**Kick-off: air-operated DN80 shut-off valve**

Plant contractors want to shut water and heating lines from a control room. We need a DN80 lug-type butterfly valve with an air actuator, air preparation unit and electric control valve, sold as one set. It is a middle-price product, at 4,000 a year.

**Pipework**
- Fits EN 1092 PN16 DN80 flanges (8 x M16 on 160 mm, 200 mm outside, pipe bore 80 mm) at EN 558 series 20 length, 46 mm. Either pipe can be unbolted alone.
- Water to 110 C and 16 bar. Shell test 24 bar, seat test 17.6 bar.
- Flange rims carry 30 mm of insulation. Only a slim neck may pass through it.
- Lines run side by side, so everything except hoses and control valve stays within 100 mm of the pipe's centre line, sideways.
- At most 550 mm high and 10 kg.

**Operation**
- Plant air is 6 bar at the valve, sometimes 8. Control is 220 V AC by short pulses, and electrical parts are IP65.
- If power fails, the valve stays where it is.
- A stroke takes 3 s at most, 20 strokes a day for ten years.
- Each end position trims by at least 4 degrees either way. The position shows from outside.
- The control valve is fixed off the hot line, up to 300 mm from the actuator.

**Service**
- The actuator comes off with the line under pressure, and the stem must stay in. The joint follows ISO 5211.
- A switch box to VDI/VDE 3845 can be added on top.
- Some sites fit their own air preparation unit, with its fixing screw at another height. The mounting takes a 100 N hand pull.

**Our shop**
We are a valve maker with a machine shop. Assembly is by hand with simple presses. Our hard-anodising line takes wrought aluminium only.

## Design

**What the water and the air ask for**

At 16 bar the shut disc carries 1.6 MPa x π x 78²/4 = 7.6 kN. I estimate 29 Nm to move it out of a rubber seat; a test must confirm that. The actuator has to give this at 6 bar, and survive stalling on its stops at 8 bar.

**Two pistons and no springs**

The valve must stay put when power fails, so a spring return has no use here. It would also cost size: air would have to give 29 Nm for the valve and at least 29 Nm for the spring.

I choose two opposed pistons with racks on one pinion. Their tooth forces balance across the pinion and leave only torque. A single piston on the same pinion would need a bore of 63 x √2 = 89 mm.

The pinion has 16 teeth of module 1.5, so its pitch radius is 12 mm and a quarter turn takes 18.85 mm of stroke. A 50 mm bore gives 2 x 1,178 N x 0.012 m = 28 Nm before friction, which is too little. A 63 mm bore gives 2 x 1,870 x 0.012 = 45 Nm, and I expect about 35 Nm after friction.

Air between the pistons opens the valve. Air to the outer chambers shuts it, through a 4 mm gallery in the housing wall and a channel in each cap. A bought 5/2 valve with two coils stays where the last pulse put it.

**Sealing on the disc, the stem and the pipe flanges**

One EPDM seat does three jobs. Its 78 mm bore grips the 79.2 mm disc by 0.6 mm all round. Its flats press on the disc's hubs, round the stem. A bead on each face stands 0.8 mm proud and seals on the pipe flange without a gasket.

The disc is stainless 304, investment cast with its rim ground. Rounded 30 degree slopes lead the rubber onto the rim. Open, the disc is 2 x √(39.6² - 23²) = 64 mm wide where it leaves the body, so it clears an 80 mm pipe.

A pin through disc and stem would need a cross hole in the wet, most loaded region. Instead a 14 mm square in the lower hub drives the disc. The stem is 420 steel at 32 HRC. Half the disc's load acts 16.4 mm from the middle of the foot bush: 3,820 N x 16.4 mm / 264 mm³ = about 240 MPa in the 13.9 mm foot, against a yield near 800 MPa.

Pressure pushes the stem up with 1.6 x π x 16.9²/4 = 360 N. A clip on the stem bears on a washer, and the washer on a circlip in the body. All three belong to the valve, so the stem stays in when the actuator is off.

**A neck that clears the insulation**

The top flange is 155 mm above the pipe's centre. The mounting bolts go in from below, and their heads end at 135 mm; the insulation ends at 130 mm. The joint is ISO 5211 F05, four M6 on 50 mm. A sintered adapter takes the stem's 11 mm square to the actuator's 14 mm socket.

**Turning the actuator along the pipe**

The actuator is 166 mm long. Set across the pipe, its caps would reach 83 mm, but the gauge on the air set would reach 143 mm. I lay the cylinder along the pipe, and the lugs at 89 mm become the widest point.

The air set hangs over one end of the actuator, where it leaves the indicator in view from the other sides. Its bracket is 3 mm S355 with two long slots for other makes of unit. On the switch box's holes, 40 mm from the pinion's axis, it would keep that box off. So it has two M5 holes of its own in the housing, at 57 mm, and a short foot that starts at 51 mm.

A 100 N push at the knob, 150 mm up, gives 15,000 Nmm / 60 mm³ = 250 MPa across the foot's holes, against 355 MPa. The foot tips over an edge 6 mm from its screws, so each takes 15,000 Nmm / (2 x 6 mm) = 1,250 N. That is 88 MPa on 14.2 mm², against a yield of 210 MPa for even the softest stainless class, 50.

**Stopping at both ends**

Screws in the end caps would limit only the outward stroke. A hardened cam on the pinion meets one M6 screw at each end instead, both in the side wall. The screws act 10 mm from the axis, so at 8 bar each takes 60 Nm / 0.010 m = 6 kN. That is 298 MPa on 20.1 mm², half the yield of a class 80 screw. A bronze bearing just above the cam takes most of the side load.

**Making 4,000 a year**

- **Body:** sand-cast ductile iron, parted on its middle plane, then machined and epoxy coated. The stem bore narrows downward, so every bush is pressed from above.
- **Housing:** extruded 6063 with the gallery in the die, then sawn, milled, honed and hard anodised.
- **Pistons and caps:** die-cast A380. Our line doesn't anodise castings, so the pistons run greased on acetal bands and guides. The caps are powder coated.
- **Pinion:** turned and hobbed 42CrMo4 with a broached socket, nickel plated.
- **Cam and adapter:** flat outlines without undercuts, which suits sintering.
- **Stem, neck bush and top bearing:** turned.
- **Small plastics:** moulded acetal, and ABS for the indicator.
- **Seat and bracket:** compression-moulded rubber, and laser-cut, bent sheet.

Bought parts are the air set, pressure gauge, control valve with coils and plugs, silencers, fittings, hose, cable, seals, wrapped bushes, clips, washers, nuts and screws.

**Putting it together**

1. Press the three bushes down the neck, fold in the seat and push in the disc edgewise. Drive the stem through, then add washer and circlip.
2. Press the top bearing into the housing. Hold the cam up through the open cylinder and pass the pinion through it. Fit thrust washer, shim and circlip.
3. Enter both pistons and wind them in together by turning the pinion. Fit caps and stop screws.
4. Put the adapter on the stem, bolt on the actuator and trim the stops.
5. Add indicator, bracket, air set, control valve, plugs and hoses. Cycle and leak test.

**Check against the brief**

- **Flanges and length:** met. Eight M16 threads on 160 mm, and 46 mm with the beads pressed flush. Each pipe has its own bolts.
- **16 bar, 110 C, shell and seat tests:** to be tested.
- **Insulation:** met, 35 mm free above the flange rim for 30 mm of insulation. Backing the mounting bolts out presses their heads about 3 mm into it.
- **Sideways room:** met, 89 of the 100 mm allowed.
- **Height:** met, 483 mm to the top of the knob, against 550 mm.
- **Mass:** estimated at 8 kg against a limit of 10 kg, to be weighed.
- **Torque at 6 bar:** 35 against 29 Nm, both estimates, to be tested.
- **Stroke time:** to be tested against 3 s. A stroke needs 2 x 3,117 mm² x 18.85 mm = 0.12 litres.
- **Ten years' duty:** 73,000 strokes, to be tested. The pistons are the weak spot: I estimate 120 MPa at the first tooth gap at 8 bar, against a handbook fatigue strength of 138 MPa.
- **Power failure:** met by the two-coil valve. With the air off as well, only seat friction holds the disc.
- **220 V and IP65:** met by the ratings of the bought coils and plugs.
- **End trim:** met, 5 degrees either way where 4 are asked. The drive squares add about 2.3 degrees of play between pinion and disc.
- **Position:** met by the indicator. With the actuator off, a groove in the stem's top shows it.
- **Control valve 300 mm away:** met on the side of the air ports, with at least 435 mm of free hose. A place behind the actuator needs longer hoses. The installer must screw the valve down, or it hangs on its hoses. The supply hose from the air set isn't included, so the installer must add it, cut to suit.
- **Stem retention and ISO 5211:** met. The stem's push loads the shoulder of the body circlip's groove with 360 N / 59 mm² = 6 MPa, against a yield of at least 220 MPa for ductile iron. The joint is F05, with four M6 on 50 mm.
- **Switch box:** met, with the air set in place. The top has the four M5 holes at 80 x 30 mm, all free, and a shaft 20 mm high. The air set's bracket leaves 51 - 40 = 11 mm beyond the holes for the box's feet. The box itself may reach 68 mm from the axis on that side, or 53 mm where it stands more than 115 mm above the housing, as the air set's screw ends there.
- **Other air units:** met, 99 mm of slot travel.
- **Hand pull:** met for the strength of the bracket, 250 MPa, and of its screws, 88 MPa. Whether the single M6 screw keeps the air set from turning under a sideways pull is to be tested.
- **Price:** not costed. Whether the set fits the middle price must be worked out at 4,000 a year before release.

The side air pad has its ports 24 mm apart, but its M5 rows are staggered by 12 mm. A control valve that needs a full rectangle of screws won't bolt straight on.

design.py (build123d, millimetres) builds the pieces and their assembly, and ends with product, the parts list, where each made piece names the folder of its shop programs. Its other words: bodies: what moves as one, the first standing still; joins: how the copies of a body hold; joints: a tree, each at 0 in the pose drawn; holds_by: the pair that keeps a setting, or hand, or load; stops: copies that meet at the end of a range; couples: gears, screws, belts and cables; order: each copy with the way it comes from, and how far; show: about six seconds of the product at work; stands: false if it is held, hung or bolted down; mounted: what a wall, door or bench holds; yearly: how many are made in a year; spec: the ratings, loads, sizes and flows of such a product; turn: leaves its place by turning; harnesses: wires and cables with their ends, holds and runs, cut to length. Part 1 of 2:

FILE: design.py
"""Lug butterfly valve, DN80 PN16, with a double-acting rack-and-pinion air actuator."""
from math import acos, cos, degrees, dist, hypot, pi, radians, sin, tan

from build123d import *


DRAFT, DRILL_POINT, REAM = 1, tan(radians(31)), 0.5
PITCH, CLEAR = {3: 0.5, 5: 0.8, 6: 1, 8: 1.25, 16: 2}, {3: 3.4, 5: 5.5, 6: 6.6}  # of metric screws
G14, G14_PITCH, G14_DRILL = 13.157, 1.337, 11.8  # ISO 228 G1/4
ON, UNDER = (Align.CENTER, Align.CENTER, Align.MIN), (Align.CENTER, Align.CENTER, Align.MAX)

# Valve: x along the pipe, z along the stem, from the middle of the disc
LUG_CIRCLE, LUGS, LUG_THREAD = 160, 8, 16  # EN 1092 PN16 DN80
LUG_R, LUG_X, LUG_FLARE, WEB_Z = 15, 20, 6, -84
RING_R, FACE_R, FACE_X = 64, 59.5, 23  # EN 558 series 20: 46 face to face
NECK_D, NECK_RIB = 30, 20
FLANGE_D, FLANGE_T, FLANGE_Z, FLANGE_CLEAR_R = 65, 14, 155, 17.5
BACK_FACE = 4  # room under the flange for washers and socket
EDGE_BREAK = 0.4  # on the body's machined edges that a hand or the seat meets
NECK_ENDS = [(FACE_R - 4, 19), (FLANGE_Z - 5, 16.7)]  # height, and half the rib's length
F05, F07, RECESS_D, RECESS_H = 50, 70, 35, 3  # ISO 5211
SEAT_BORE, SEAT_X, LIP_D, BEAD_D = 78, FACE_X + 0.8, 103, 97  # the pipe flanges press the lips' beads flush
LIP_RELIEF = 0.5  # each side of a bead, for the rubber that it displaces
RIB_D, RIB_X, SEAT_FLAT, SEAT_GRIP, STEM_GRIP = 94, 18, 36.8, 0.1, 0.3
DISC_R, DISC_RIM, DISC_T, HUB_D = 39.6, 6, 11, 24
RIM_LEAD, RIM_BLEND, HUB_BLEND, HUB_MOUTH = 0.9, 1.5, 1.2, 17.5  # no sharp edge of the disc meets the rubber
HUB_Z, DRIVE_Z = 37.6, -8  # hub faces, and the upper end of the disc's square
STEM_D, STEM_END_D, SQUARE, FLAT_RUNOUT = 17, 14, 11, 6.35  # the disc's square is as wide as the stem's ends
PLAY, DRIVE_PLAY = 0.1, 0.06  # pressing closes a bush's bore by 0.04 of the play
STEM_FOOT, STEM_TOP, STEM_CENTRE = -62, FLANGE_Z + 15, 2.5
MARK_R, MARK_DEPTH = 2, 1  # a groove across the stem's top lies as the disc does (EN 593)
CLIP_D, CLIP_T, CLIP_GROOVE = 12, 1.3, 1.35  # DIN 6799
RETAINER_D, RETAINER_T, RETAINER_Z = 28, 2.5, FLANGE_Z - 10.5  # washer, and the floor of its pocket
LOCK_D, LOCK_T, LOCK_GROOVE, LOCK_Z = 29.4, 1.2, 1.3, RETAINER_Z + CLIP_T + RETAINER_T + 0.2  # DIN 472
BUSH_D, BUSH_L, BUSH_TIGHT = 21, 20, 0.06
STEM_BUSH, STEM_BUSH_Z, FOOT_BUSH, FOOT_BUSH_Z = (STEM_D, 19, 15), 49, (STEM_END_D, 16, 12), -60  # ISO 3547: bore, outside, length
# The stem's bore narrows downward, so each bush is pressed from above onto a shoulder
BUSH_SEATS = [(BUSH_D, RETAINER_Z - BUSH_L), (STEM_BUSH[1], STEM_BUSH_Z), (FOOT_BUSH[1], FOOT_BUSH_Z)]  # diameter, floor
BORE_RELIEFS = [(STEM_BUSH[1] + 0.5, STEM_BUSH_Z + STEM_BUSH[2]), (STEM_D + 0.5, -RIB_D / 2), (STEM_END_D + 0.5, STEM_FOOT - 1)]
STEM_SEALS, STEM_SEAL_D, SMALL_CORD, SMALL_GROOVE = (131, 139), 14.6, 1.5, 2

# Actuator: x along the bore, z along the pinion, from where the two cross
BORE, END_X, BASE_Z, TOP_Z = 63, 63, -42.5, 45
WALL_Y, SHOULDER_Z, TOP_Y, BASE_Y = 36, 37.5, 20.5, 33.5
PAD_Y, PAD_TOP, PAD_BOTTOM = -47, 6.5, -37.5
PORT_X, PORT_Z, PAD_ROW = 12, -16, 16  # VDI/VDE 3845 air pad: ports 24 apart, staggered M5 rows 32 apart
PAD_HOLES = [(-PORT_X, PORT_Z + PAD_ROW), (0, PORT_Z + PAD_ROW), (0, PORT_Z - PAD_ROW), (PORT_X, PORT_Z - PAD_ROW)]
TOP_HOLES = (80, 30)  # VDI/VDE 3845
PORT_THREAD, PORT_DEPTH = 12.5, 14.5
GALLERY, AIRWAY, LEAD_IN, LEAD_L = (-29, -22), 4, 0.7, 2
FEEDS = [(-PORT_X, PORT_Z + 3, 23), (PORT_X, PORT_Z - 3.8, 19)]  # x, z, depth: A to the bore, B to the gallery
TAPS = {"cap": (6, 14), "F05": (6, 11), "F07": (8, 12), "top": (5, 10), "pad": (5, 8), "pinion": (6, 14)}  # size, depth
CAP_SCREWS = [(y, z) for y in (-25, 25) for z in (-32.5, 30.5)]
CAP_T, PLATE_T, DOME_H, DOME_D = 5, 6.5, 20, 61
DOME_WALL, CAP_SEAL_R, CAP_SEAL_LOOP, CAP_SEAL_DEPTH, CHANNEL_DEPTH = 3, 33.6, 3.6, 1.15, 2.5
STOP_X, STOP_Z, STOP_L = 10, 27.5, 25
STOP_THREAD = 17  # through the wall into the cam's pocket
STOP_SEAL_D, STOP_SEAL_DEPTH = 9, 1.6  # the O-ring overfills recess and thread by 5%, and so reaches the root
MODULE, TEETH, PRESSURE_ANGLE, BACKLASH, GEAR_Z = 1.5, 16, radians(20), 0.1, 13
PITCH_R = MODULE * TEETH / 2
STROKE = PITCH_R * pi / 2
FOOT_BORE, FOOT_D, FOOT_Z, FOOT_TOP = 32, 31.6, BASE_Z + 0.5, -30.5
FOOT_BAND_Z, FOOT_SEAL_Z, FOOT_SEAL_D, FOOT_CORD, FOOT_GROOVE = -40.5, -34, 28.6, 2, 2.65
SOCKET, SOCKET_H, SOCKET_MOUTH, ADAPTER_H, ADAPTER_LEAD = 14, 15.5, 20, 14, 0.5  # ISO 5211 F05
PILOT_D, PILOT_DEPTH = 14.5, 22  # guides the broach, and takes its chips
WAIST_Z, WAIST_CONE = -21.5, 3.5  # room for the hob to run out
WAIST_D, JOURNAL_D, JOURNAL_BORE, TOP_SEAL_Z, TOP_SEAL_D = 20, 13.95, 14.3, 41.5, 11.8
CAM_Z, CAM_T, CAM_R, CAM_FLAT, POCKET_R, POCKET_H = 18, 13, 23, 19, 23.5, 12
CAM_SQUARE, CAM_KEY = 16, 8.8  # wider than the top O-ring; one corner is cut off, so the cam fits one way only
CAM_PLAY = 0.16  # more than the sintered square scatters; the stop screws take it up
BEARING_D, BEARING_L, THRUST_D, THRUST_T, SHIM_T = 17, 5, 24, 1.5, 1
POCKET_Z = CAM_Z + CAM_T + THRUST_T + 0.2
PINION_CLIP_D, PINION_CLIP_T, PINION_CLIP_GROOVE, PINION_CLIP_Z = 13.4, 1, 1.1, TOP_Z + THRUST_T + SHIM_T  # DIN 471
PINION_TOP, FLATS, FLATS_Z, SLOT = TOP_Z + 20, 10, 54, 4  # VDI/VDE 3845: 20 high, slot 4 x 4
INDICATOR_D, INDICATOR_H, INDICATOR_WALL, INDICATOR_Z = 40, 23, 2, TOP_Z + 1

# Piston: x from the inner face of its head
PISTON_X, PISTON_D, HEAD_L, CROWN_T, SKIRT_R = 26, 62.5, 15, 4.5, 25.5
SPIGOT_D, SPIGOT_WALL, SPIGOT_L = 40, 3.5, 27
BAND_T, BAND_ROOM, BAND_GROOVE, BAND_W, BAND_X = 1.4, 1.5, 3.15, 3, 2.5
PISTON_SEAL_X, PISTON_SEAL_D, PISTON_CORD, PISTON_GROOVE = 10.5, 57.7, 3, 4
RACK_L, RACK_W, RACK_BACK, RACK_RUNOUT, RACK_DRAFT, WEB_T, WEB_Y = 49.5, 33, 16, 9, 0.7, 5.6, 30.2
CHEEK_T, CHEEK_Y, FLUTE_R, RACK_BLEND = 5, 26, 3.2, 3  # a rib along each edge of the rack's back; fillets between the ribs, and to the head
RACK_GAPS = [k * pi * MODULE - PISTON_X for k in range(-5, 3)]
GUIDE_X, GUIDE_L, GUIDE_W, GUIDE_Y, GUIDE_LIP, NOTCH_L = -36, 18, 12, 27.8, 1.5, 18.3
PEG_D, PEG_L, PEG_TIGHT = 2.5, 4, 0.1

# Bracket: from its inside corner
BRACKET_X, BRACKET_W, BRACKET_H, BRACKET_FOOT, BRACKET_T, BEND_R = 68, 50, 137, 17, 3.04, 3
FIXING_X = -11  # the foot's own screws, clear of the switch box's feet
SLOT_Y, SLOT_W, SLOT_LOW, SLOT_HIGH, HANGER_Z = 6.5, 6.6, 24, 123, 118
# Air set: from the regulator's axis at the top of its bowl
AIR_X, AIR_Y, AIR_Z, AIR_R, OILER_Y, AIR_PORT_Z, HANGER_T = 95, -32, 400, 18, 40, 21, 2
# Solenoid valve: from the middle of its block
SOLENOID_AT, SOLENOID_TURN, BLOCK = (151, -103), -21, (64, 36, 27)
PILOT_L, YOKE_T, COIL, WORK_PORT_X, EXHAUST_X = 24, 1.5, (29.5, 28, 22), 11, 22.5
BLOCK_PORTS = [(-1, (-WORK_PORT_X, WORK_PORT_X)), (1, (-EXHAUST_X, 0, EXHAUST_X))]
FITTING_L, FITTING_THREAD, GASKET_T, COLLAR_L, TUBE_D = 12, 8, 1, 3, 8
TUBE_DEPTH = 15  # push-in 8: the tube bottoms 18 behind the collar's face
# Coil plug, DIN 43650 industrial form B: from the coil's face, z along the middle screw, the gland toward -x
PLUG, PLUG_X, PLUG_R, PLUG_SEAM_Z = (28.5, 21, 30), 16, 2, 11
GLAND_X, GLAND_Z, GLAND_BOSS_D, GLAND_FLATS, GLAND_L = -22, 20, 18, 16, 8
PG9, PG9_PITCH, GLAND_THREAD, GLAND_BORE, CABLE_D = 15.2, 1.41, 4, 8, 5.1  # DIN 40430
GLAND_SEAL, GLAND_SQUEEZE = (CABLE_D, 13.5, 4), 0.5  # bore as closed on the cable, outside, length
PLUG_WALL, PLUG_GASKET_T, HOOD_Z, PLUG_WASHER_T = 1.5, 1.5, 1.2, 0.5  # the hood squeezes its gasket 20%
PLUG_SCREW_L, COIL_TAP, CARRIER_H, SLEEVE_D = 35, (3, 6), 7, 5
BLADE, BLADE_PITCH, POLE_X, EARTH_X = (4.8, 0.8, 7), 11, -5, 7
TERMINAL, WIRE_X, WIRE_HOLE = (10, 3, CARRIER_H), 3.7, (1.8, 6)  # the ferrule's hole lies beside the blade's slot
CONTACTS = [Pos(POLE_X, BLADE_PITCH / 2), Pos(POLE_X, -BLADE_PITCH / 2), Pos(EARTH_X, 0) * Rot(0, 0, 90)]  # 1, 2, earth
# Air tubes to ports A and B: name, free length between the collars, and the bow that each is led in
TUBES = [("Opening tube", 435, [(-5, -120, 260), (40, -205, 185), (90, -215, 75), (110, -180, 30)]),
         ("Shutting tube", 455, [(25, -125, 270), (75, -215, 195), (120, -230, 80), (130, -195, 30)])]
# Coil cables: terminal, colour, free length and way in the hood; the earth core has the most slack, so it parts last
CORES = [("1", "brown", 17, []), ("2", "blue", 17, []), ("PE", "green-yellow", 30, [(0, 5, 24)])]
COIL_VOLTS, COIL_VA, CORE_MM2 = 220, 4.5, 0.5
CABLE_FREE, CABLE_DIP = 72, (24, 35, -9)  # from the gland, under the silencer
CABLE_EXIT = (3, 56, (CABLE_D - BLOCK[2]) / 2)  # side by side behind the block, under the supply tube's way

VALVE_Z = LUG_CIRCLE / 2 * cos(pi / LUGS) + LUG_R
ACTUATOR_Z = VALVE_Z + FLANGE_Z - BASE_Z
BRACKET_Z = ACTUATOR_Z + TOP_Z + BRACKET_T


def turned(points, axis=Axis.Z):
    """A solid of revolution from (radius, place along the axis) corners."""
    with BuildPart() as part:
        with BuildSketch(Plane.XZ if axis == Axis.Z else Plane((0, 0, 0), (0, 1, 0), (0, 0, -1))):
            outline(points)
        revolve(axis=axis)
    return part.part


def outline(corners):
    """A face in the open sketch from corners (u, v) or (u, v, radius)."""
    area = sum(a[0] * b[1] - a[1] * b[0] for a, b in zip(corners, [*corners[1:], corners[0]]))
    face = Face(Wire.make_polygon([c[:2] for c in corners][::1 if area > 0 else -1]))
    for u, v, radius in (c for c in corners if len(c) == 3):
        face = face.fillet_2d(radius, [face.vertices().sort_by_distance((u, v, 0))[0]])
    return add(face)


def ring(inside, outside, length):
    return turned([(inside / 2, 0), (outside / 2, 0), (outside / 2, length), (inside / 2, length)])


def groove(root_d, outside_d, middle, width):
    """The corners of a groove in a rising profile."""
    return [(outside_d / 2, middle - width / 2), (root_d / 2, middle - width / 2), (root_d / 2, middle + width / 2), (outside_d / 2, middle + width / 2)]


def tapped(size, depth):
    """Blind tapped holes at the open locations; the drill goes two pitches further."""
    Hole(size / 2, depth)
    Hole((size - PITCH[size]) / 2, depth + 2 * PITCH[size])


def drilled(d, depth):
    """Holes that end in the drill's point, at the open locations."""
    add(turned([(0, 1), (d / 2, 1), (d / 2, -depth), (0, -depth - d / 2 * DRILL_POINT)]), mode=Mode.SUBTRACT)


def body_form(face_x):
    """Ring, lugs and neck as cast, parted on x = 0."""
    lug, flare = LUG_CIRCLE / 2, radians(LUG_FLARE)
    flank = (lug + LUG_R * sin(flare), LUG_R * cos(flare))
    root = (flank[0] - 30, flank[1] + 30 * tan(flare))
    with BuildPart() as form:
        with BuildSketch(Plane.YZ) as plan:
            Circle(RING_R)
            with PolarLocations(lug, LUGS, 180 / LUGS):
                Circle(LUG_R)
            with PolarLocations(0, LUGS, 180 / LUGS):
                Polygon((root[0], -root[1]), (flank[0], -flank[1]), flank, root, align=None)
            Rectangle(2 * lug * sin(pi / LUGS), -WEB_Z, align=(Align.CENTER, Align.MAX))
            fillet([v for v in plan.vertices() if abs(Vector(v).length - RING_R) < 0.01], 4)
            fillet([v for v in plan.vertices() if abs(v.Y - WEB_Z) < 0.01], 20)
        extrude(amount=LUG_X, taper=DRAFT)
        fillet(form.faces().sort_by(Axis.X)[-1].edges(), 2)
        with BuildSketch(Plane.YZ), Locations((0, RING_R + 2)):  # saddle between neck and lugs
            Rectangle(NECK_D + 10, 20)
        extrude(amount=LUG_X - 2.5, taper=2 * DRAFT)
        raised = [(0, face_x), (FACE_R + (FACE_X - face_x) / 4, face_x), (FACE_R + (FACE_X - LUG_X) / 4, LUG_X, 1.2), (FACE_R + 2, LUG_X), (FACE_R + 2, 0), (0, 0)]
        add(turned(raised, Axis.X))
        mirror(about=Plane.YZ)
        for z, x in NECK_ENDS:
            with BuildSketch(Plane.XY.offset(z)) as neck:
                side = NECK_RIB / 2
                outline([(x, side - 0.2, 2), (0, side + 0.3), (-x, side - 0.2, 2), (-x, 0.2 - side, 2), (0, -side - 0.3), (x, 0.2 - side, 2)])
                Circle(NECK_D / 2)
                fillet([v for v in neck.vertices() if abs(Vector(v).length - NECK_D / 2) < 0.01], 3)
        loft(ruled=True)
    return form.part


def make_body():
    with BuildPart() as body:
        add(body_form(FACE_X))
        with Locations((0, 0, FLANGE_Z)):
            Cylinder(FLANGE_D / 2, FLANGE_T, align=UNDER)
            Cylinder(FLANGE_CLEAR_R, FLANGE_T + 2.2, align=UNDER)
        with Locations((0, 0, FLANGE_Z - FLANGE_T - BACK_FACE)):
            add(ring(2 * FLANGE_CLEAR_R, FLANGE_D, BACK_FACE), mode=Mode.SUBTRACT)
        # Rib and recesses for the seat
        add(turned([(0, -FACE_X), (LIP_D / 2, -FACE_X), (LIP_D / 2, -RIB_X), (RIB_D / 2, -RIB_X), (RIB_D / 2, RIB_X),
                    (LIP_D / 2, RIB_X), (LIP_D / 2, FACE_X), (0, FACE_X)], Axis.X), mode=Mode.SUBTRACT)
        with Locations(Plane.YZ), PolarLocations(LUG_CIRCLE / 2, LUGS, 180 / LUGS):
            Hole(LUG_THREAD / 2)
        with Locations((0, 0, FLANGE_Z)):
            CounterBoreHole((RETAINER_D + PLAY) / 2, RECESS_D / 2, RECESS_H, FLANGE_Z - RETAINER_Z)
            for d, floor in BUSH_SEATS:
                drilled(d - REAM, FLANGE_Z - floor)
                Hole(d / 2, FLANGE_Z - floor)
            for d, floor in BORE_RELIEFS:
                drilled(d, FLANGE_Z - floor)
            with PolarLocations(F05 / 2, 4, 45):
                Hole(CLEAR[6] / 2, FLANGE_T)
        with Locations((0, 0, LOCK_Z)):
            Cylinder(LOCK_D / 2, LOCK_GROOVE, align=ON, mode=Mode.SUBTRACT)
        rims = [(FACE_R, FACE_X), (LIP_D / 2, FACE_X), (RIB_D / 2, RIB_X), (LUG_THREAD / 2, hypot(LUG_CIRCLE / 2, LUG_X)),
                (FLANGE_D / 2, FLANGE_Z), (FLANGE_D / 2, FLANGE_Z - FLANGE_T), (RECESS_D / 2, FLANGE_Z)]  # radius, and how far from the middle
        chamfer([edge for edge in body.edges().filter_by(GeomType.CIRCLE)
                 if any(dist(rim, (edge.radius, edge.arc_center.length)) < 0.01 for rim in rims)], EDGE_BREAK)
    return body.part


def make_seat():
    bore, back, lip, face = SEAT_BORE / 2, RIB_D / 2 + SEAT_GRIP, LIP_D / 2, FACE_X - LIP_RELIEF
    half = [(bore, SEAT_X - 7, 10), (bore + 2.5, face, 2), (BEAD_D / 2 - 3, face + 0.3), (BEAD_D / 2 - 1, SEAT_X, 2), (BEAD_D / 2 + 1, SEAT_X, 2),
            (lip, face), (lip, RIB_X), (back, RIB_X)]
    with BuildPart() as seat:
        add(turned(half + [(r, -x, *blend) for r, x, *blend in reversed(half)], Axis.X))
        # Flats that the disc's hubs seal on
        with Locations(Plane.XY, Plane.YX):
            add(turned([(0, SEAT_FLAT), (HUB_D / 2 + 0.5, SEAT_FLAT), (HUB_D / 2 + 6, bore + 1), (0, bore + 1)]))
        Cylinder(STEM_D / 2 - STEM_GRIP, LIP_D, align=ON, mode=Mode.SUBTRACT)
        Cylinder(STEM_END_D / 2 - STEM_GRIP, LIP_D, align=UNDER, mode=Mode.SUBTRACT)
    return seat.part


def disc_form(stock):
    """A lens with a hub across it; rounded 30 degree slopes lead the rubber onto the rim's land."""
    land = DISC_RIM / 2 - (RIM_LEAD + stock) / tan(radians(30))
    half = [(0, DISC_T / 2), (HUB_D / 2 + 2, DISC_T / 2), (DISC_R - RIM_LEAD, DISC_RIM / 2, RIM_BLEND), (DISC_R + stock, land, RIM_BLEND)]
    with BuildPart() as form:
        add(turned(half + [(r, -x, *blend) for r, x, *blend in reversed(half)], Axis.X))
        Box(SEAT_BORE, LIP_D, 2 * HUB_Z, mode=Mode.INTERSECT)
        add(turned([(0, -HUB_Z), (HUB_D / 2, -HUB_Z, HUB_BLEND), (HUB_D / 2, HUB_Z, HUB_BLEND), (0, HUB_Z)]))
        with BuildPart():  # fillets along the hub
            with BuildSketch() as root:
                Circle(HUB_D / 2 - 0.1)
                Rectangle(DISC_RIM - 0.2, DISC_R * 1.2)
                fillet([v for v in root.vertices() if 1 < abs(v.Y) < HUB_D / 2], HUB_D / 2)
            extrude(amount=HUB_Z - 2, both=True)
            Sphere(DISC_R - 2, rotation=(0, 0, 90), mode=Mode.INTERSECT)
    return form.part


def disc_square():
    # Its corners lie on the bore above it, so that a broach is pulled right through
    with BuildSketch() as square:
        Rectangle(STEM_END_D, STEM_END_D)
        Circle(STEM_D / 2, mode=Mode.INTERSECT)
    return square.sketch


def make_disc():
    with BuildPart() as disc:
        add(disc_form(0))
        Hole(PILOT_D / 2)
        with Locations((0, 0, HUB_Z)):
            drilled(STEM_D, HUB_Z - DRIVE_Z)
        with Locations(Plane.XY.offset(HUB_Z), Plane.YX.offset(HUB_Z)):
            drilled(HUB_MOUTH, 0)
        extrude(disc_square(), -DISC_R, mode=Mode.SUBTRACT)
    return disc.part


def stem_profile():
    d, end, centre, clip = STEM_D - PLAY, (STEM_END_D - PLAY) / 2, STEM_CENTRE * tan(radians(30)), RETAINER_Z + CLIP_GROOVE
    seals = [p for z in STEM_SEALS for p in groove(STEM_SEAL_D, d, z, SMALL_GROOVE)]
    return [(0, STEM_FOOT + STEM_CENTRE), (centre, STEM_FOOT), (end - 1, STEM_FOOT), (end, STEM_FOOT + 2), (end, 1 - HUB_Z), (d / 2, 4 - HUB_Z), *seals,
            (d / 2, RETAINER_Z), (CLIP_D / 2, RETAINER_Z), (CLIP_D / 2, clip), (end, clip), (end, STEM_TOP - 1.5), (SQUARE / 2 - 0.7, STEM_TOP),
            (centre, STEM_TOP), (0, STEM_TOP - STEM_CENTRE)]


STEM_SQUARES = [(STEM_END_D, -HUB_Z, DRIVE_Z + 1), (SQUARE, FLANGE_Z + 1.5, STEM_TOP)]  # size, from, to


def make_stem():
    with BuildPart() as stem:
        add(turned(stem_profile()))
        for size, low, high in STEM_SQUARES:
            for side in (Plane.XZ, Plane.YZ):
                with BuildSketch(side), Locations((0, (low + high) / 2)), GridLocations(size - DRIVE_PLAY + 2 * FLAT_RUNOUT, 0, 2, 1):
                    SlotCenterToCenter(high - low, 2 * FLAT_RUNOUT, rotation=90)
                extrude(amount=STEM_D, both=True, mode=Mode.SUBTRACT)
        with Locations((0, 0, STEM_TOP + MARK_R - MARK_DEPTH)):
            Cylinder(MARK_R, STEM_D, rotation=(90, 0, 0), mode=Mode.SUBTRACT)
    return stem.part


def bush_profile():
    inside, outside = STEM_D / 2, (BUSH_D + BUSH_TIGHT) / 2
    return [(inside, 0), (outside - 0.3, 0), (outside, 0.3), (outside, BUSH_L - 0.3), (outside - 0.3, BUSH_L), (inside + 0.5, BUSH_L), (inside, BUSH_L - 1.5)]


def make_neck_bush():  # the stem's O-rings run in it
    return turned(bush_profile())


def make_adapter():
    # Its outer flats end where the stem's do, so the torque only squeezes its walls
    size, corner, land = SOCKET - DRIVE_PLAY, 2.6, 0.15
    with BuildPart() as adapter:
        with BuildSketch():
            RectangleRounded(size, size, corner)
        extrude(amount=ADAPTER_H - ADAPTER_LEAD)
        with BuildSketch(Plane.XY.offset(ADAPTER_H - ADAPTER_LEAD)):
            RectangleRounded(size - 2 * land, size - 2 * land, corner - land)
        extrude(amount=ADAPTER_LEAD, taper=30)
        with BuildSketch():
            RectangleRounded(SQUARE, SQUARE, 1.2)
        extrude(amount=ADAPTER_H, mode=Mode.SUBTRACT)
    return adapter.part


SECTION = [(BASE_Y, BASE_Z, 2), (WALL_Y, PAD_BOTTOM + 10, 10), (WALL_Y, SHOULDER_Z, 2), (TOP_Y + 1, SHOULDER_Z, 2.5), (TOP_Y, TOP_Z, 2),
           (-TOP_Y, TOP_Z, 2), (-TOP_Y - 1, SHOULDER_Z, 2.5), (-WALL_Y, SHOULDER_Z, 2), (-WALL_Y, PAD_TOP, 3), (PAD_Y, PAD_TOP, 2),
           (PAD_Y, PAD_BOTTOM, 2), (-BASE_Y, PAD_BOTTOM, 2), (-BASE_Y, BASE_Z, 2)]


def make_housing():
    with BuildPart() as housing:
        with BuildSketch(Plane.YZ):
            outline(SECTION)
            Circle(BORE / 2, mode=Mode.SUBTRACT)
            with Locations(GALLERY):
                Circle(AIRWAY / 2, mode=Mode.SUBTRACT)
        extrude(amount=END_X, both=True)
        for way in (1, -1):
            with Locations(*[Plane((way * END_X, y, z), z_dir=(way, 0, 0)) for y, z in CAP_SCREWS]):
                tapped(*TAPS["cap"])
        # Seats of the pinion, and the ISO 5211 base
        with Locations(Plane.YX.offset(-BASE_Z)):
            CounterBoreHole(BEARING_D / 2, FOOT_BORE / 2, POCKET_Z - BASE_Z, POCKET_Z + BEARING_L - BASE_Z)
            Hole(JOURNAL_BORE / 2)
            for circle, name in ((F05, "F05"), (F07, "F07")):
                with PolarLocations(circle / 2, 4, 45):
                    tapped(*TAPS[name])
        with Locations((0, 0, POCKET_Z)):
            Cylinder(POCKET_R, POCKET_H, align=UNDER, mode=Mode.SUBTRACT)
        # Lead-ins for the O-rings
        for at, way, d in (((END_X, 0, 0), (-1, 0, 0), BORE), ((-END_X, 0, 0), (1, 0, 0), BORE), ((0, 0, BASE_Z), (0, 0, 1), FOOT_BORE),
                           ((0, 0, POCKET_Z + BEARING_L), (0, 0, 1), JOURNAL_BORE)):
            with Locations(Plane(at, z_dir=way)):
                Cone(d / 2 + LEAD_IN, d / 2 - LEAD_IN, 2 * LEAD_L, align=ON, mode=Mode.SUBTRACT)
        with Locations((0, 0, TOP_Z)), GridLocations(*TOP_HOLES, 2, 2):
            tapped(*TAPS["top"])
        with Locations((BRACKET_X + FIXING_X, 0, TOP_Z)), GridLocations(0, TOP_HOLES[1], 1, 2):  # for the air set's bracket
            tapped(*TAPS["top"])
        with Locations(Plane.XZ.offset(-PAD_Y)):
            with Locations(*PAD_HOLES):
                tapped(*TAPS["pad"])
            with Locations((-PORT_X, PORT_Z), (PORT_X, PORT_Z)):
                CounterBoreHole(G14_DRILL / 2, G14 / 2, PORT_THREAD, PORT_DEPTH)
            for x, z, depth in FEEDS:
                with Locations((x, z)):
                    Hole(AIRWAY / 2, depth)
        with Locations(Plane.XZ.offset(WALL_Y)), Locations((-STOP_X, STOP_Z), (STOP_X, STOP_Z)):
            CounterBoreHole(3, STOP_SEAL_D / 2, STOP_SEAL_DEPTH, STOP_THREAD)
    return housing.part


CAP_SEAL_TURN = degrees(acos((CAP_SEAL_R - CAP_SEAL_LOOP) / Vector(GALLERY).length))  # from the gallery to where the straights touch
CAP_SEAL_WAYS = [Vector(GALLERY).normalized().rotate(Axis.Z, side * CAP_SEAL_TURN) for side in (1, -1)]


def cap_seal_path():
    # The middle line of a cap's seal, round bore and gallery
    place, along, (a, b) = Vector(GALLERY), Vector(GALLERY).normalized(), CAP_SEAL_WAYS
    with BuildLine() as path:
        ThreePointArc(a * CAP_SEAL_R, -along * CAP_SEAL_R, b * CAP_SEAL_R)
        Line(b * CAP_SEAL_R, place + b * CAP_SEAL_LOOP)
        ThreePointArc(place + b * CAP_SEAL_LOOP, place + along * CAP_SEAL_LOOP, place + a * CAP_SEAL_LOOP)
        Line(place + a * CAP_SEAL_LOOP, a * CAP_SEAL_R)
    return path.wire()


CHANNEL = [Vector(GALLERY).normalized() * r for r in (DOME_D / 2 - DOME_WALL - 2, Vector(GALLERY).length - 0.8)]


def cap_form():
    """The outside of the right cap, from its joint face."""
    with BuildPart() as form:
        with BuildSketch(Plane.YZ):
            outline(SECTION)
        extrude(amount=CAP_T, taper=2 * DRAFT)
        fillet(form.faces().sort_by(Axis.X)[-1].edges(), 1)
        with BuildSketch(Plane.YZ.offset(CAP_T)):
            with Locations((0, (SHOULDER_Z + BASE_Z) / 2 + 0.7)):
                RectangleRounded(2 * BASE_Y - 2.6, SHOULDER_Z - BASE_Z - 4, 4)
        extrude(amount=PLATE_T - CAP_T, taper=15)
        add(turned([(0, CAP_T), (DOME_D / 2 + 2, CAP_T), (DOME_D / 2 + 2, PLATE_T), (DOME_D / 2, PLATE_T, 1.5),
                    (DOME_D / 2 - 1, DOME_H, 2), (0, DOME_H)], Axis.X))
    return form.part


def cap_room():
    # The hollow of the dome
    r = DOME_D / 2 - DOME_WALL
    return turned([(0, 0), (r + 0.5, 0), (r - 0.8, DOME_H - DOME_WALL, 1.5), (0, DOME_H - DOME_WALL)], Axis.X)


def cap_grooves():
    # The seal's groove, and a channel that leads the gallery's air behind the piston
    with BuildPart() as grooves:
        with BuildSketch(Plane.YZ):
            add(Face(cap_seal_path().offset_2d(SMALL_GROOVE / 2)))
            add(Face(cap_seal_path().offset_2d(-SMALL_GROOVE / 2)), mode=Mode.SUBTRACT)
        extrude(amount=CAP_SEAL_DEPTH, both=True)
        with BuildSketch(Plane.YZ):
            SlotCenterPoint((CHANNEL[0] + CHANNEL[1]) / 2, CHANNEL[1], AIRWAY)
        extrude(amount=CHANNEL_DEPTH, both=True)
    return grooves.part


def make_right_cap():
    with BuildPart() as cap:
        add(cap_form())
        add([cap_room(), cap_grooves()], mode=Mode.SUBTRACT)
        with Locations(Plane.YZ), Locations(*CAP_SCREWS):
            Hole(CLEAR[6] / 2)
    return cap.part


def make_left_cap():
    return mirror(make_right_cap(), Plane.YZ)


def piston_form(rim):
    """A head with that rim, cored round a spigot for the chuck, and a rack that a web and two cheeks stiffen."""
    r, low, high = SPIGOT_D / 2, (HEAD_L - CROWN_T) * tan(radians(3)), (SPIGOT_L - CROWN_T) * tan(radians(1.5))
    face, w, web = PITCH_R - MODULE - 0.9, RACK_W / 2, WEB_T / 2
    side = [(-face, w, 1.5), (-CHEEK_Y, w, 1.5), (-CHEEK_Y, w - CHEEK_T, 1.5), (-RACK_BACK, w - CHEEK_T, FLUTE_R), (-RACK_BACK, web, FLUTE_R), (-WEB_Y, web, 1.2)]
    with BuildPart() as form:
        Cylinder(BORE, CROWN_T, rotation=(0, 90, 0), align=ON)
        with BuildSketch(Plane.YZ):
            outline(side + [(y, -z, blend) for y, z, blend in reversed(side)])
        extrude(amount=-RACK_L, taper=RACK_DRAFT)
        crown = form.faces().filter_by(Plane.YZ).sort_by(Axis.X)[1]
        fillet(crown.inner_wires()[0].edges(), RACK_BLEND)
        Cylinder(rim[0][0], RACK_L, rotation=(0, 90, 0), align=UNDER, mode=Mode.INTERSECT)  # the fillet runs out at the rim
        add(turned([(0, 0), *rim, (SKIRT_R + low, HEAD_L), (SKIRT_R, CROWN_T, 1.5), (r + high, CROWN_T, 1.5), (r, SPIGOT_L),
                    (r - SPIGOT_WALL + high, SPIGOT_L), (r - SPIGOT_WALL - high, CROWN_T, 1.5), (0, CROWN_T)], Axis.X))
    return form.part


def make_piston():
    # It runs greased and bare, as A380 isn't anodised here
    r, tip, slope = PISTON_D / 2, PITCH_R - MODULE, tan(PRESSURE_ANGLE)
    gap = pi * MODULE / 4 + BACKLASH / 2
    with BuildPart() as piston:
        add(piston_form([(r, 0), *groove(BORE - 2 * BAND_ROOM, PISTON_D, BAND_X + BAND_GROOVE / 2, BAND_GROOVE),
                         *groove(PISTON_SEAL_D, PISTON_D, PISTON_SEAL_X, PISTON_GROOVE), (r, HEAD_L)]))
        with Locations((-RACK_RUNOUT, -tip, 0)):
            Box(RACK_L, tip, 2 * RACK_W, align=(Align.MAX, Align.MIN, Align.CENTER), mode=Mode.SUBTRACT)
        with Locations((GUIDE_X, -GUIDE_Y, 0)):
            Box(NOTCH_L, 5, RACK_W, align=(Align.CENTER, Align.MAX, Align.CENTER), mode=Mode.SUBTRACT)
        with Locations(Plane.XZ.offset(GUIDE_Y)), Locations((GUIDE_X, 0)):
            drilled(PEG_D, PEG_L + 1)
        with BuildSketch(), Locations(*[(x, -PITCH_R) for x in RACK_GAPS]):
            low, high = gap - 1.25 * MODULE * slope, gap + MODULE * slope
            Polygon((-low, -1.25 * MODULE), (low, -1.25 * MODULE), (high, MODULE), (-high, MODULE), align=None)
        extrude(amount=RACK_W, both=True, mode=Mode.SUBTRACT)
    return piston.part


def guide_form():
    with BuildPart() as form:
        with BuildSketch(Plane.XZ.offset(GUIDE_Y - GUIDE_LIP)):
            RectangleRounded(GUIDE_L, GUIDE_W, 1)
        extrude(amount=6, taper=DRAFT)
        Cylinder(BORE / 2 - PLAY, 2 * GUIDE_L, rotation=(0, 90, 0), mode=Mode.INTERSECT)
    return form.part


def make_guide():
    # Rides in a notch on the rack's back, with a lip on each side of the web and a peg pressed into it
    with BuildPart() as guide:
        add(guide_form())
        Box(2 * GUIDE_L, 2 * GUIDE_Y, WEB_T - 0.4, mode=Mode.SUBTRACT)
        with Locations(Plane.XZ.offset(GUIDE_Y)):
            Cylinder((PEG_D + PEG_TIGHT) / 2, PEG_L, align=UNDER)
        chamfer(guide.edges().sort_by(Axis.Y)[-1], 0.4)
    return guide.part


def split_band(bore):
    with BuildPart() as band:
        add(ring(bore - 2 * BAND_ROOM, bore - 2 * (BAND_ROOM - BAND_T), BAND_W))
        Box(bore, 2, 4 * BAND_W, align=(Align.MIN, Align.CENTER, Align.CENTER), mode=Mode.SUBTRACT)
    return band.part


def make_piston_band():
    return split_band(BORE)


def make_foot_band():
    return split_band(FOOT_BORE)


CAM_LEAD = [(WAIST_D / 2, CAM_Z + CAM_T - 1.5), (CAM_SQUARE / 2 - 0.6, CAM_Z + CAM_T)]  # centres the cam on its way on


def pinion_profile():
    foot, waist, tip, top = FOOT_D / 2, WAIST_D / 2, PITCH_R + MODULE, JOURNAL_D / 2
    pilot, floor = PILOT_D / 2, FOOT_Z + PILOT_DEPTH
    return [(0, floor + pilot * tan(radians(20))), (pilot, floor), (pilot, FOOT_Z + (SOCKET_MOUTH / 2 - pilot) * DRILL_POINT), (SOCKET_MOUTH / 2, FOOT_Z), (foot, FOOT_Z),
            *groove(FOOT_BORE - 2 * BAND_ROOM, FOOT_D, FOOT_BAND_Z + BAND_GROOVE / 2, BAND_GROOVE),
            *groove(FOOT_SEAL_D, FOOT_D, FOOT_SEAL_Z, FOOT_GROOVE), (foot, FOOT_TOP), (tip, FOOT_TOP), (tip, WAIST_Z - WAIST_CONE),
            (waist, WAIST_Z), (waist, -GEAR_Z), (tip, -GEAR_Z), (tip, GEAR_Z), (waist, GEAR_Z), *CAM_LEAD, (top, CAM_Z + CAM_T),
            *groove(TOP_SEAL_D, JOURNAL_D, TOP_SEAL_Z, SMALL_GROOVE), *groove(PINION_CLIP_D, JOURNAL_D, PINION_CLIP_Z + PINION_CLIP_GROOVE / 2, PINION_CLIP_GROOVE),
            (top, PINION_TOP - 0.5), (top - 0.5, PINION_TOP), (0, PINION_TOP)]


def tooth_gap():
    """The space between two involute teeth, about the x axis."""
    base, root, tip = PITCH_R * cos(PRESSURE_ANGLE), PITCH_R - 1.25 * MODULE, PITCH_R + MODULE + 0.2
    start = pi / TEETH / 2 + BACKLASH / 2 / PITCH_R - (tan(PRESSURE_ANGLE) - PRESSURE_ANGLE)
    rolls = [k / 5 * ((tip / base) ** 2 - 1) ** 0.5 for k in range(6)]
    flank = [Vector(base * (cos(start + t) + t * sin(start + t)), base * (sin(start + t) - t * cos(start + t))) for t in rolls]
    with BuildSketch() as gap:
        with BuildLine():
            Spline(*flank)
            Polyline((root, 0), (root, flank[0].Y), flank[0])
            Line(flank[-1], (tip + 1, 0))
            mirror(about=Plane.XZ)
        make_face()
    return gap.sketch


def make_pinion():
    with BuildPart() as pinion:
        add(turned(pinion_profile()))
        with BuildSketch(), PolarLocations(0, TEETH, 180 / TEETH):
            add(tooth_gap())
        extrude(amount=GEAR_Z, both=True, mode=Mode.SUBTRACT)
        with Locations(Plane.YX.offset(-FOOT_Z)):
            Box(SOCKET, SOCKET, SOCKET_H, align=UNDER, mode=Mode.SUBTRACT)
        for flat, count, start in ((CAM_SQUARE / 2, 4, 0), (CAM_KEY, 1, 225)):
            with Locations((0, 0, CAM_Z)), PolarLocations(flat - CAM_PLAY / 2, count, start):
                Box(WAIST_D, WAIST_D, CAM_T, align=(Align.MIN, Align.CENTER, Align.MIN), mode=Mode.SUBTRACT)
        with Locations((0, 0, PINION_TOP)):
            with PolarLocations(FLATS - DRIVE_PLAY / 2, 2):
                Box(FLATS, JOURNAL_D, PINION_TOP - FLATS_Z, align=UNDER, mode=Mode.SUBTRACT)
            Box(JOURNAL_D, SLOT, SLOT, align=UNDER, mode=Mode.SUBTRACT)
            tapped(*TAPS["pinion"])
    return pinion.part


def make_cam():
    # Its two flats meet the stop screws, a quarter turn apart
    half, key = CAM_SQUARE / 2, CAM_KEY / cos(pi / 4) - CAM_SQUARE / 2
    with BuildPart() as cam:
        with BuildSketch():
            outline([(-CAM_FLAT, -CAM_FLAT, CAM_FLAT), (2 * CAM_R, -CAM_FLAT), (2 * CAM_R, 2 * CAM_R), (-CAM_FLAT, 2 * CAM_R)])
            Circle(CAM_R, mode=Mode.INTERSECT)
        extrude(amount=CAM_T)
        with BuildSketch():
            outline([(x, y, 2) for x, y in ((half, -half), (half, half), (-half, half), (-half, -key), (-key, -half))])
        extrude(amount=CAM_T, mode=Mode.SUBTRACT)
    return cam.part


def bearing_profile():
    # A flanged bush that takes the stop screws' side load; the flange is the inner thrust washer
    inside, outside, top = (JOURNAL_D + 0.15) / 2, (BEARING_D + BUSH_TIGHT) / 2, BEARING_L - 0.2
    return [(inside, top), (outside - 0.4, top), (outside, top - 0.4), (outside, 0), (THRUST_D / 2, 0), (THRUST_D / 2, -THRUST_T),
            (inside + 0.4, -THRUST_T), (inside, 1 - THRUST_T)]


def make_top_bearing():
    return turned(bearing_profile())


def make_thrust_washer():
    return ring(JOURNAL_BORE, THRUST_D, THRUST_T)


INDICATOR = [(INDICATOR_D / 2, 0), (INDICATOR_D / 2 - 0.3, 8), (INDICATOR_D / 2 - 1.3, 8.5), (12, INDICATOR_H - 3, 2), (6.5, INDICATOR_H)]
INDICATOR_SEAT = PINION_TOP - INDICATOR_Z


def indicator_form():
    with BuildPart() as form:
        add(turned([(0, 0), *INDICATOR, (5.7, INDICATOR_H), (5.6, INDICATOR_SEAT + INDICATOR_WALL), (0, INDICATOR_SEAT + INDICATOR_WALL)]))
        with BuildPart(mode=Mode.PRIVATE) as arrows:
            with BuildSketch(), PolarLocations(0, 2, 90):
                Polygon((13.4, -2.2), (15.8, -2.2), (15.6, -4.2), (18.8, 0), (15.6, 4.2), (15.8, 2.2), (13.4, 2.2), align=None)
            extrude(amount=INDICATOR_H)
            add(turned([(0, 0), *[(r, z + 0.8) for r, z, *_ in INDICATOR]]), mode=Mode.INTERSECT)
        add(arrows.part)
    return form.part


def make_indicator():
    r, hub_wall, hub_l = INDICATOR_D / 2 - INDICATOR_WALL, 1.6, 7
    with BuildPart() as indicator:
        add(indicator_form())
        # Shell, and a hub on the pinion's flats
        add(turned([(0, 0), (r, 0), (r - 0.3, 6), (10.9, INDICATOR_SEAT - 0.5, 1), (8, INDICATOR_SEAT + 1), (0, INDICATOR_SEAT + 1)]), mode=Mode.SUBTRACT)
        with BuildSketch(Plane.XY.offset(INDICATOR_SEAT - hub_l)):
            Circle(JOURNAL_D / 2 + hub_wall)
            Rectangle(FLATS + 2 * hub_wall, 2 * JOURNAL_D, mode=Mode.INTERSECT)
        extrude(amount=hub_l + 1.5, taper=-DRAFT)
        with BuildSketch(Plane.XY.offset(INDICATOR_SEAT)):
            Circle(JOURNAL_D / 2 + PLAY)
            Rectangle(FLATS, 2 * JOURNAL_D, mode=Mode.INTERSECT)
        extrude(amount=-hub_l, taper=-DRAFT / 2, mode=Mode.SUBTRACT)
        Hole(CLEAR[6] / 2)
    return indicator.part


def make_bracket():
    t = BRACKET_T
    with BuildPart() as bracket:
        with BuildSketch(Plane.XZ):
            outline([(-BRACKET_FOOT, 0), (0, 0, BEND_R), (0, BRACKET_H - t), (t, BRACKET_H - t), (t, -t, BEND_R + t), (-BRACKET_FOOT, -t)])
        extrude(amount=BRACKET_W / 2, both=True)
        with Locations((FIXING_X, 0, 0)), GridLocations(0, TOP_HOLES[1], 1, 2):
            Hole(CLEAR[5] / 2)
        with BuildSketch(Plane.YZ), Locations((0, (SLOT_LOW + SLOT_HIGH) / 2)), GridLocations(2 * SLOT_Y, 0, 2, 1):
            SlotCenterToCenter(SLOT_HIGH - SLOT_LOW, SLOT_W, rotation=90)
        extrude(amount=t, mode=Mode.SUBTRACT)
    return bracket.part


# Standard parts; spring washers are drawn flat and closed, and clips without their lobes
SPRING_WASHER_T, BRACKET_WASHER_T, WASHER_T, NUT_T = 1.6, 1.2, 1.6, 5.2


def hexagon(flats, height):
    with BuildPart() as part:
        with BuildSketch():
            RegularPolygon(flats / 2, 6, major_radius=False)
        extrude(amount=height)
        add(turned([(0, 0), (flats / 2, 0), (flats * 0.6, 0.8), (flats * 0.6, height - 0.8), (flats / 2, height), (0, height)]), mode=Mode.INTERSECT)
    return part.part


def screw(size, length, head, key=0):
    with BuildPart() as part:
        add(head)
        add(turned([(0, -length), (size / 2 - 0.6, -length), (size / 2, 0.6 - length), (size / 2, 0), (0, 0)]))
        if key:
            with BuildSketch(Plane.XY.offset(head.bounding_box().max.Z)):
                RegularPolygon(key / 2, 6, major_radius=False)
            extrude(amount=-0.55 * head.bounding_box().max.Z, mode=Mode.SUBTRACT)
    return part.part


def socket_screw(size, length):
    r = {5: 4.25, 6: 5}[size]
    return screw(size, length, turned([(0, 0), (r, 0), (r, size - 0.5), (r - 0.5, size), (0, size)]), size - 1)


def button_screw(length):
    return screw(6, length, turned([(0, 0), (5.25, 0), (5.25, 0.8), (4.2, 2.6, 3), (2.6, 3.3), (0, 3.3)]), 4)


def make_nut():
    with BuildPart() as nut:
        add(hexagon(10, NUT_T))
        Hole(3)
    return nut.part


def make_clip():
    with BuildPart() as clip:
        add(ring(CLIP_D, 23, CLIP_T))
        Box(CLIP_D, CLIP_D - 1.7, 4, align=(Align.MIN, Align.CENTER, Align.CENTER), mode=Mode.SUBTRACT)
    return clip.part


def circlip(groove_d, width, lug, thickness):
    """A ring with two eyes, lying in its groove; width and lug are negative in a bore."""
    r, eye = groove_d / 2, groove_d / 2 + 0.55 * lug
    with BuildPart() as clip:
        add(ring(*sorted((groove_d, groove_d + 2 * width)), thickness))
        Box(2 * r, 6, 4, align=(Align.MIN, Align.CENTER, Align.CENTER), mode=Mode.SUBTRACT)
        with Locations(*[Rot(0, 0, side * degrees(3.5 / eye)) * Pos(eye, 0) for side in (1, -1)]):
            add(ring(1.7, 0.9 * abs(lug), thickness))
            Hole(0.85)
    return clip.part


def o_ring(inside, cord):
    return Torus((inside + cord) / 2, cord / 2)


def make_cap_seal():
    path = cap_seal_path()
    with BuildPart() as seal:
        with BuildSketch(Plane(path @ 0, z_dir=path % 0)):
            Circle(SMALL_CORD / 2)
        sweep(path=path)
    return seal.part


def make_collar():
    # The release collar's sleeve is caught in the fitting by a barb
    r = TUBE_D / 2
    return turned([(r, -4), (r + 0.6, -4), (r + 1.1, -2.5), (r + 0.7, -2.5), (r + 0.7, 0), (6.25, 0), (6.25, COLLAR_L), (r, COLLAR_L)])


def make_fitting():
    # Push-in 8 with a male G1/4; the gripping ring is left out
    with BuildPart() as fitting:
        add(turned([(0, -FITTING_THREAD), (G14 / 2, -FITTING_THREAD), (G14 / 2, GASKET_T), (7.7, GASKET_T), (7.7, 7),
                    (6.5, 8), (6.5, FITTING_L), (0, FITTING_L)]))
        with Locations((0, 0, FITTING_L - 4)):
            add(hexagon(13, 4))
        with Locations((0, 0, FITTING_L)):
            CounterBoreHole(3, TUBE_D / 2, TUBE_DEPTH)
            add(make_collar(), mode=Mode.SUBTRACT)
    return fitting.part


# Air set and solenoid valve: bought units, outsides only; knob, drain, buttons and spool have no joints
BONNET_Z, KNOB_Z, OILER_TOP, BOWL_L, FILTER_L, GAUGE_X, AIR_PORT_Y = 45, 51.5, 35, 54, 24, AIR_R + 5, AIR_R + 1.5
AIR_THREADS = {"bowl": (30, 1.5, 6), "filter": (6, 1, 8), "dome": (10, 1, 6), "knob": (8, 1.25, 12), "ring": (26, 1.5, KNOB_Z - BONNET_Z),
               "gauge": (9.728, 0.907, 8), "case": (2, 0.4, 3), "drain": (8, 1, 2), "port": (G14, G14_PITCH, PORT_THREAD)}  # size, pitch, length
AIR_SEATS = [("bowl", (0, 0, 0), (0, 0, 1)), ("bowl", (0, OILER_Y, 0), (0, 0, 1)), ("filter", (0, 0, 6), (0, 0, 1)),
             ("dome", (0, OILER_Y, OILER_TOP), (0, 0, -1)), ("knob", (0, 0, KNOB_Z), (0, 0, -1)), ("gauge", (GAUGE_X, 0, AIR_PORT_Z), (-1, 0, 0)),
             ("port", (0, -AIR_PORT_Y, AIR_PORT_Z), (0, 1, 0)), ("port", (0, OILER_Y + AIR_PORT_Y, AIR_PORT_Z), (0, -1, 0))]


def stub(name, way=-1):
    """The corners of a screwed-in end, from the axis out to z = 0."""
    size, _, length = AIR_THREADS[name]
    return [(0, way * length), (size / 2, way * length), (size / 2, 0)]


def make_air_body():
    hanger_x, hanger_y, neck = BRACKET_X + BRACKET_T - AIR_X, SLOT_Y - AIR_Y, AIR_THREADS["ring"][0] / 2
    with BuildPart() as body:
        add(turned([(0, 0), (AIR_R, 0), *groove(2 * AIR_R - 0.8, 2 * AIR_R, OILER_TOP, 0.5), (AIR_R, BONNET_Z, 1.5), (neck, BONNET_Z), (neck, KNOB_Z), (0, KNOB_Z)]))
        with Locations((0, OILER_Y, 0)):
            add(turned([(0, 0), (AIR_R, 0), (AIR_R, OILER_TOP, 3), (0, OILER_TOP)]))
        with Locations((0, OILER_Y / 2, AIR_PORT_Z)):
            Box(20, OILER_Y + 2 * AIR_PORT_Y, 20)
        with Locations(Plane.YZ), Locations((0, AIR_PORT_Z)):
            Cylinder(8, GAUGE_X, align=ON)
        with Locations((hanger_x, hanger_y, OILER_TOP - 5)):
            Box(HANGER_T, 30, 32, align=(Align.MIN, Align.CENTER, Align.MIN))
            Box(12, 30, HANGER_T, align=(Align.MIN, Align.CENTER, Align.MIN))
        with Locations(Plane.YZ.offset(hanger_x + HANGER_T)), Locations((hanger_y, BRACKET_Z + HANGER_Z - AIR_Z)):
            Hole(CLEAR[6] / 2, HANGER_T)
        for name, at, way in AIR_SEATS:
            with Locations(Plane(at, z_dir=way)):
                Cylinder(AIR_THREADS[name][0] / 2, AIR_THREADS[name][2], align=ON, mode=Mode.SUBTRACT)
    return body.part

def make_air_knob():
    with BuildPart() as knob:
        add(turned([*stub("knob"), (12.7, 0), (12.7, 9), (13.8, 10), (13, 31, 1.5), (0, 31)]))
        with Locations((0, 0, 10)), PolarLocations(16.5, 10):
            Cylinder(4, 22, align=ON, mode=Mode.SUBTRACT)
        with PolarLocations(15.5, 10, 18):
            Cylinder(4, 7, align=ON, mode=Mode.SUBTRACT)
    return knob.part


def make_air_ring():
    with BuildPart() as nut:
        add(ring(AIR_THREADS["ring"][0], 2 * AIR_R + 1, KNOB_Z - BONNET_Z))
        with PolarLocations(AIR_R + 1.5, 12):
            Hole(2)
    return nut.part


def make_bowl(drained):
    hole, _, floor = AIR_THREADS["drain"]
    inside = hole / 2 if drained else 0
    with BuildPart() as bowl:
        add(turned([(inside, -BOWL_L), (15.5, -BOWL_L, 8), (16, -5), (17, -5), (17, 0), *stub("bowl", 1)[:0:-1], (13.3, AIR_THREADS["bowl"][2]),
                    (13.3, floor - BOWL_L, 6), (inside, floor - BOWL_L)]))
        with PolarLocations(16, 12):  # grip ribs
            Box(1.4, 1.2, 17, align=UNDER)
        with Locations(Plane.XZ.offset(15)), Locations((0, -32)), GridLocations(0, 2.8, 1, 10):  # level ticks
            Box(12, 0.5, 2, align=ON, mode=Mode.SUBTRACT)
    return bowl.part


def make_filter():
    size, _, length = AIR_THREADS["filter"]
    return turned([*stub("filter", 1), (7.5, 0), (7.5, -FILTER_L), (size / 2, -FILTER_L), (size / 2, length - FILTER_L), (0, length - FILTER_L)])


GAUGE_RIM = [(19.2, 20), (19.2, 21.5), (19.7, 21.5), (19.2, 23.5), (0, 23.5)]  # the clear cover snaps over it
GAUGE_SCREWS = list(PolarLocations(13, 2, -50, 60))


def make_gauge():
    size, _, length = AIR_THREADS["case"]
    with BuildPart() as case:
        add(turned([*stub("gauge"), (19.5, 0, 2), (19.5, 13), (20.5, 13), (20.5, 20), *GAUGE_RIM]))
        with Locations(*GAUGE_SCREWS):
            Cylinder(size / 2, length + 2, align=ON, mode=Mode.SUBTRACT)
    return case.part


def cross_head():
    with BuildPart() as head:
        add(turned([(0, 0), (1.8, 0), (1.8, 1.4, 0.7), (0, 1.4)]))
        with Locations((0, 0, 1.4)), PolarLocations(0, 2, 0, 180):
            Box(2, 0.5, 0.8, align=UNDER, mode=Mode.SUBTRACT)
    return head.part


def make_drain():
    with BuildPart() as drain:
        add(turned([(0, -16), (2.3, -16), (2.5, -9), (3.5, -9), (3.5, 0), *stub("drain", 1)[:0:-1], (7, 2), (7, 4), (0, 4)]))
        with Locations((0, 0, -6.5)):
            add(hexagon(10, 6.5))
    return drain.part


def make_block():
    with BuildPart() as block:
        Box(*BLOCK)
        fillet(block.edges().filter_by(Axis.X), 1)
        for way, ports in BLOCK_PORTS:
            with Locations(*[Plane((x, way * BLOCK[1] / 2, 0), z_dir=(0, way, 0)) for x in ports]):
                Hole(G14 / 2, PORT_THREAD)
        with Locations((-12, 12), (12, 12)):
            Hole(1.65)
        with Locations(Plane.XZ), Locations((-26, 9.5), (26, -9.5)):
            Hole(2)
    return block.part


def rounded_box(size, radius):
    """A box from x = 0 on, with round edges along x."""
    with BuildPart() as box:
        Box(*size, align=(Align.MIN, Align.CENTER, Align.CENTER))
        fillet(box.edges().filter_by(Axis.X), radius)
    return box.part


COIL_SOCKET = Plane((PLUG_X, COIL[1] / 2, 0), (1, 0, 0), (0, 1, 0)).location
GLAND_SEAT = Plane((GLAND_X, 0, GLAND_Z), (0, -1, 0), (-1, 0, 0)).location


def make_coil():
    with BuildPart() as coil:
        add(rounded_box(COIL, 2.5))
        with Locations(Plane.YZ.offset(COIL[0])):
            add(turned([(0, 0), (11, 0), (11, 5), (7, 8), (0, 8)]))
            with PolarLocations(13.2, 10):
                Cylinder(3, 8, align=ON, mode=Mode.SUBTRACT)
        with Locations(*[(COIL[0] / 2, 0, way * COIL[2] / 2) for way in (1, -1)]):  # sunk panels for the rating
            Box(20, 18, 0.6, mode=Mode.SUBTRACT)
        with Locations(COIL_SOCKET):  # for the plug's screw
            tapped(*COIL_TAP)
    return coil.part


def plug_outline(inset):
    with BuildSketch() as plan:
        RectangleRounded(PLUG[0] - 2 * inset, PLUG[1] - 2 * inset, PLUG_R - inset)
    return plan.sketch


def make_plug():
    with BuildPart() as plug:
        extrude(Pos(0, 0, HOOD_Z) * plug_outline(0), PLUG[2] - HOOD_Z)
        with BuildSketch(Plane.XY.offset(PLUG_SEAM_Z)):  # seam between hood and base
            Rectangle(COIL[0], COIL[2])
            add(plug_outline(0.5), mode=Mode.SUBTRACT)
        extrude(amount=-0.6, mode=Mode.SUBTRACT)
        with Locations(GLAND_SEAT):
            Cylinder(GLAND_BOSS_D / 2, -GLAND_X, align=UNDER)
            # Seats of the gland and its seal, and room for the terminals and cores
            CounterBoreHole(GLAND_SEAL[1] / 2, PG9 / 2, GLAND_THREAD + 1, GLAND_THREAD + GLAND_SEAL[2] - GLAND_SQUEEZE)
            Hole(GLAND_BORE / 2, -GLAND_X)
        extrude(plug_outline(PLUG_WALL), PLUG[2] - PLUG_WALL, mode=Mode.SUBTRACT)
        Hole(CLEAR[3] / 2)
    return plug.part


def make_gland():
    with BuildPart() as gland:
        add(hexagon(GLAND_FLATS, GLAND_L))
        Cylinder(PG9 / 2, GLAND_THREAD, align=UNDER)
        with Locations((0, 0, GLAND_L)):
            CounterSinkHole(GLAND_BORE / 2, GLAND_BORE / 2 + 1)
    return gland.part
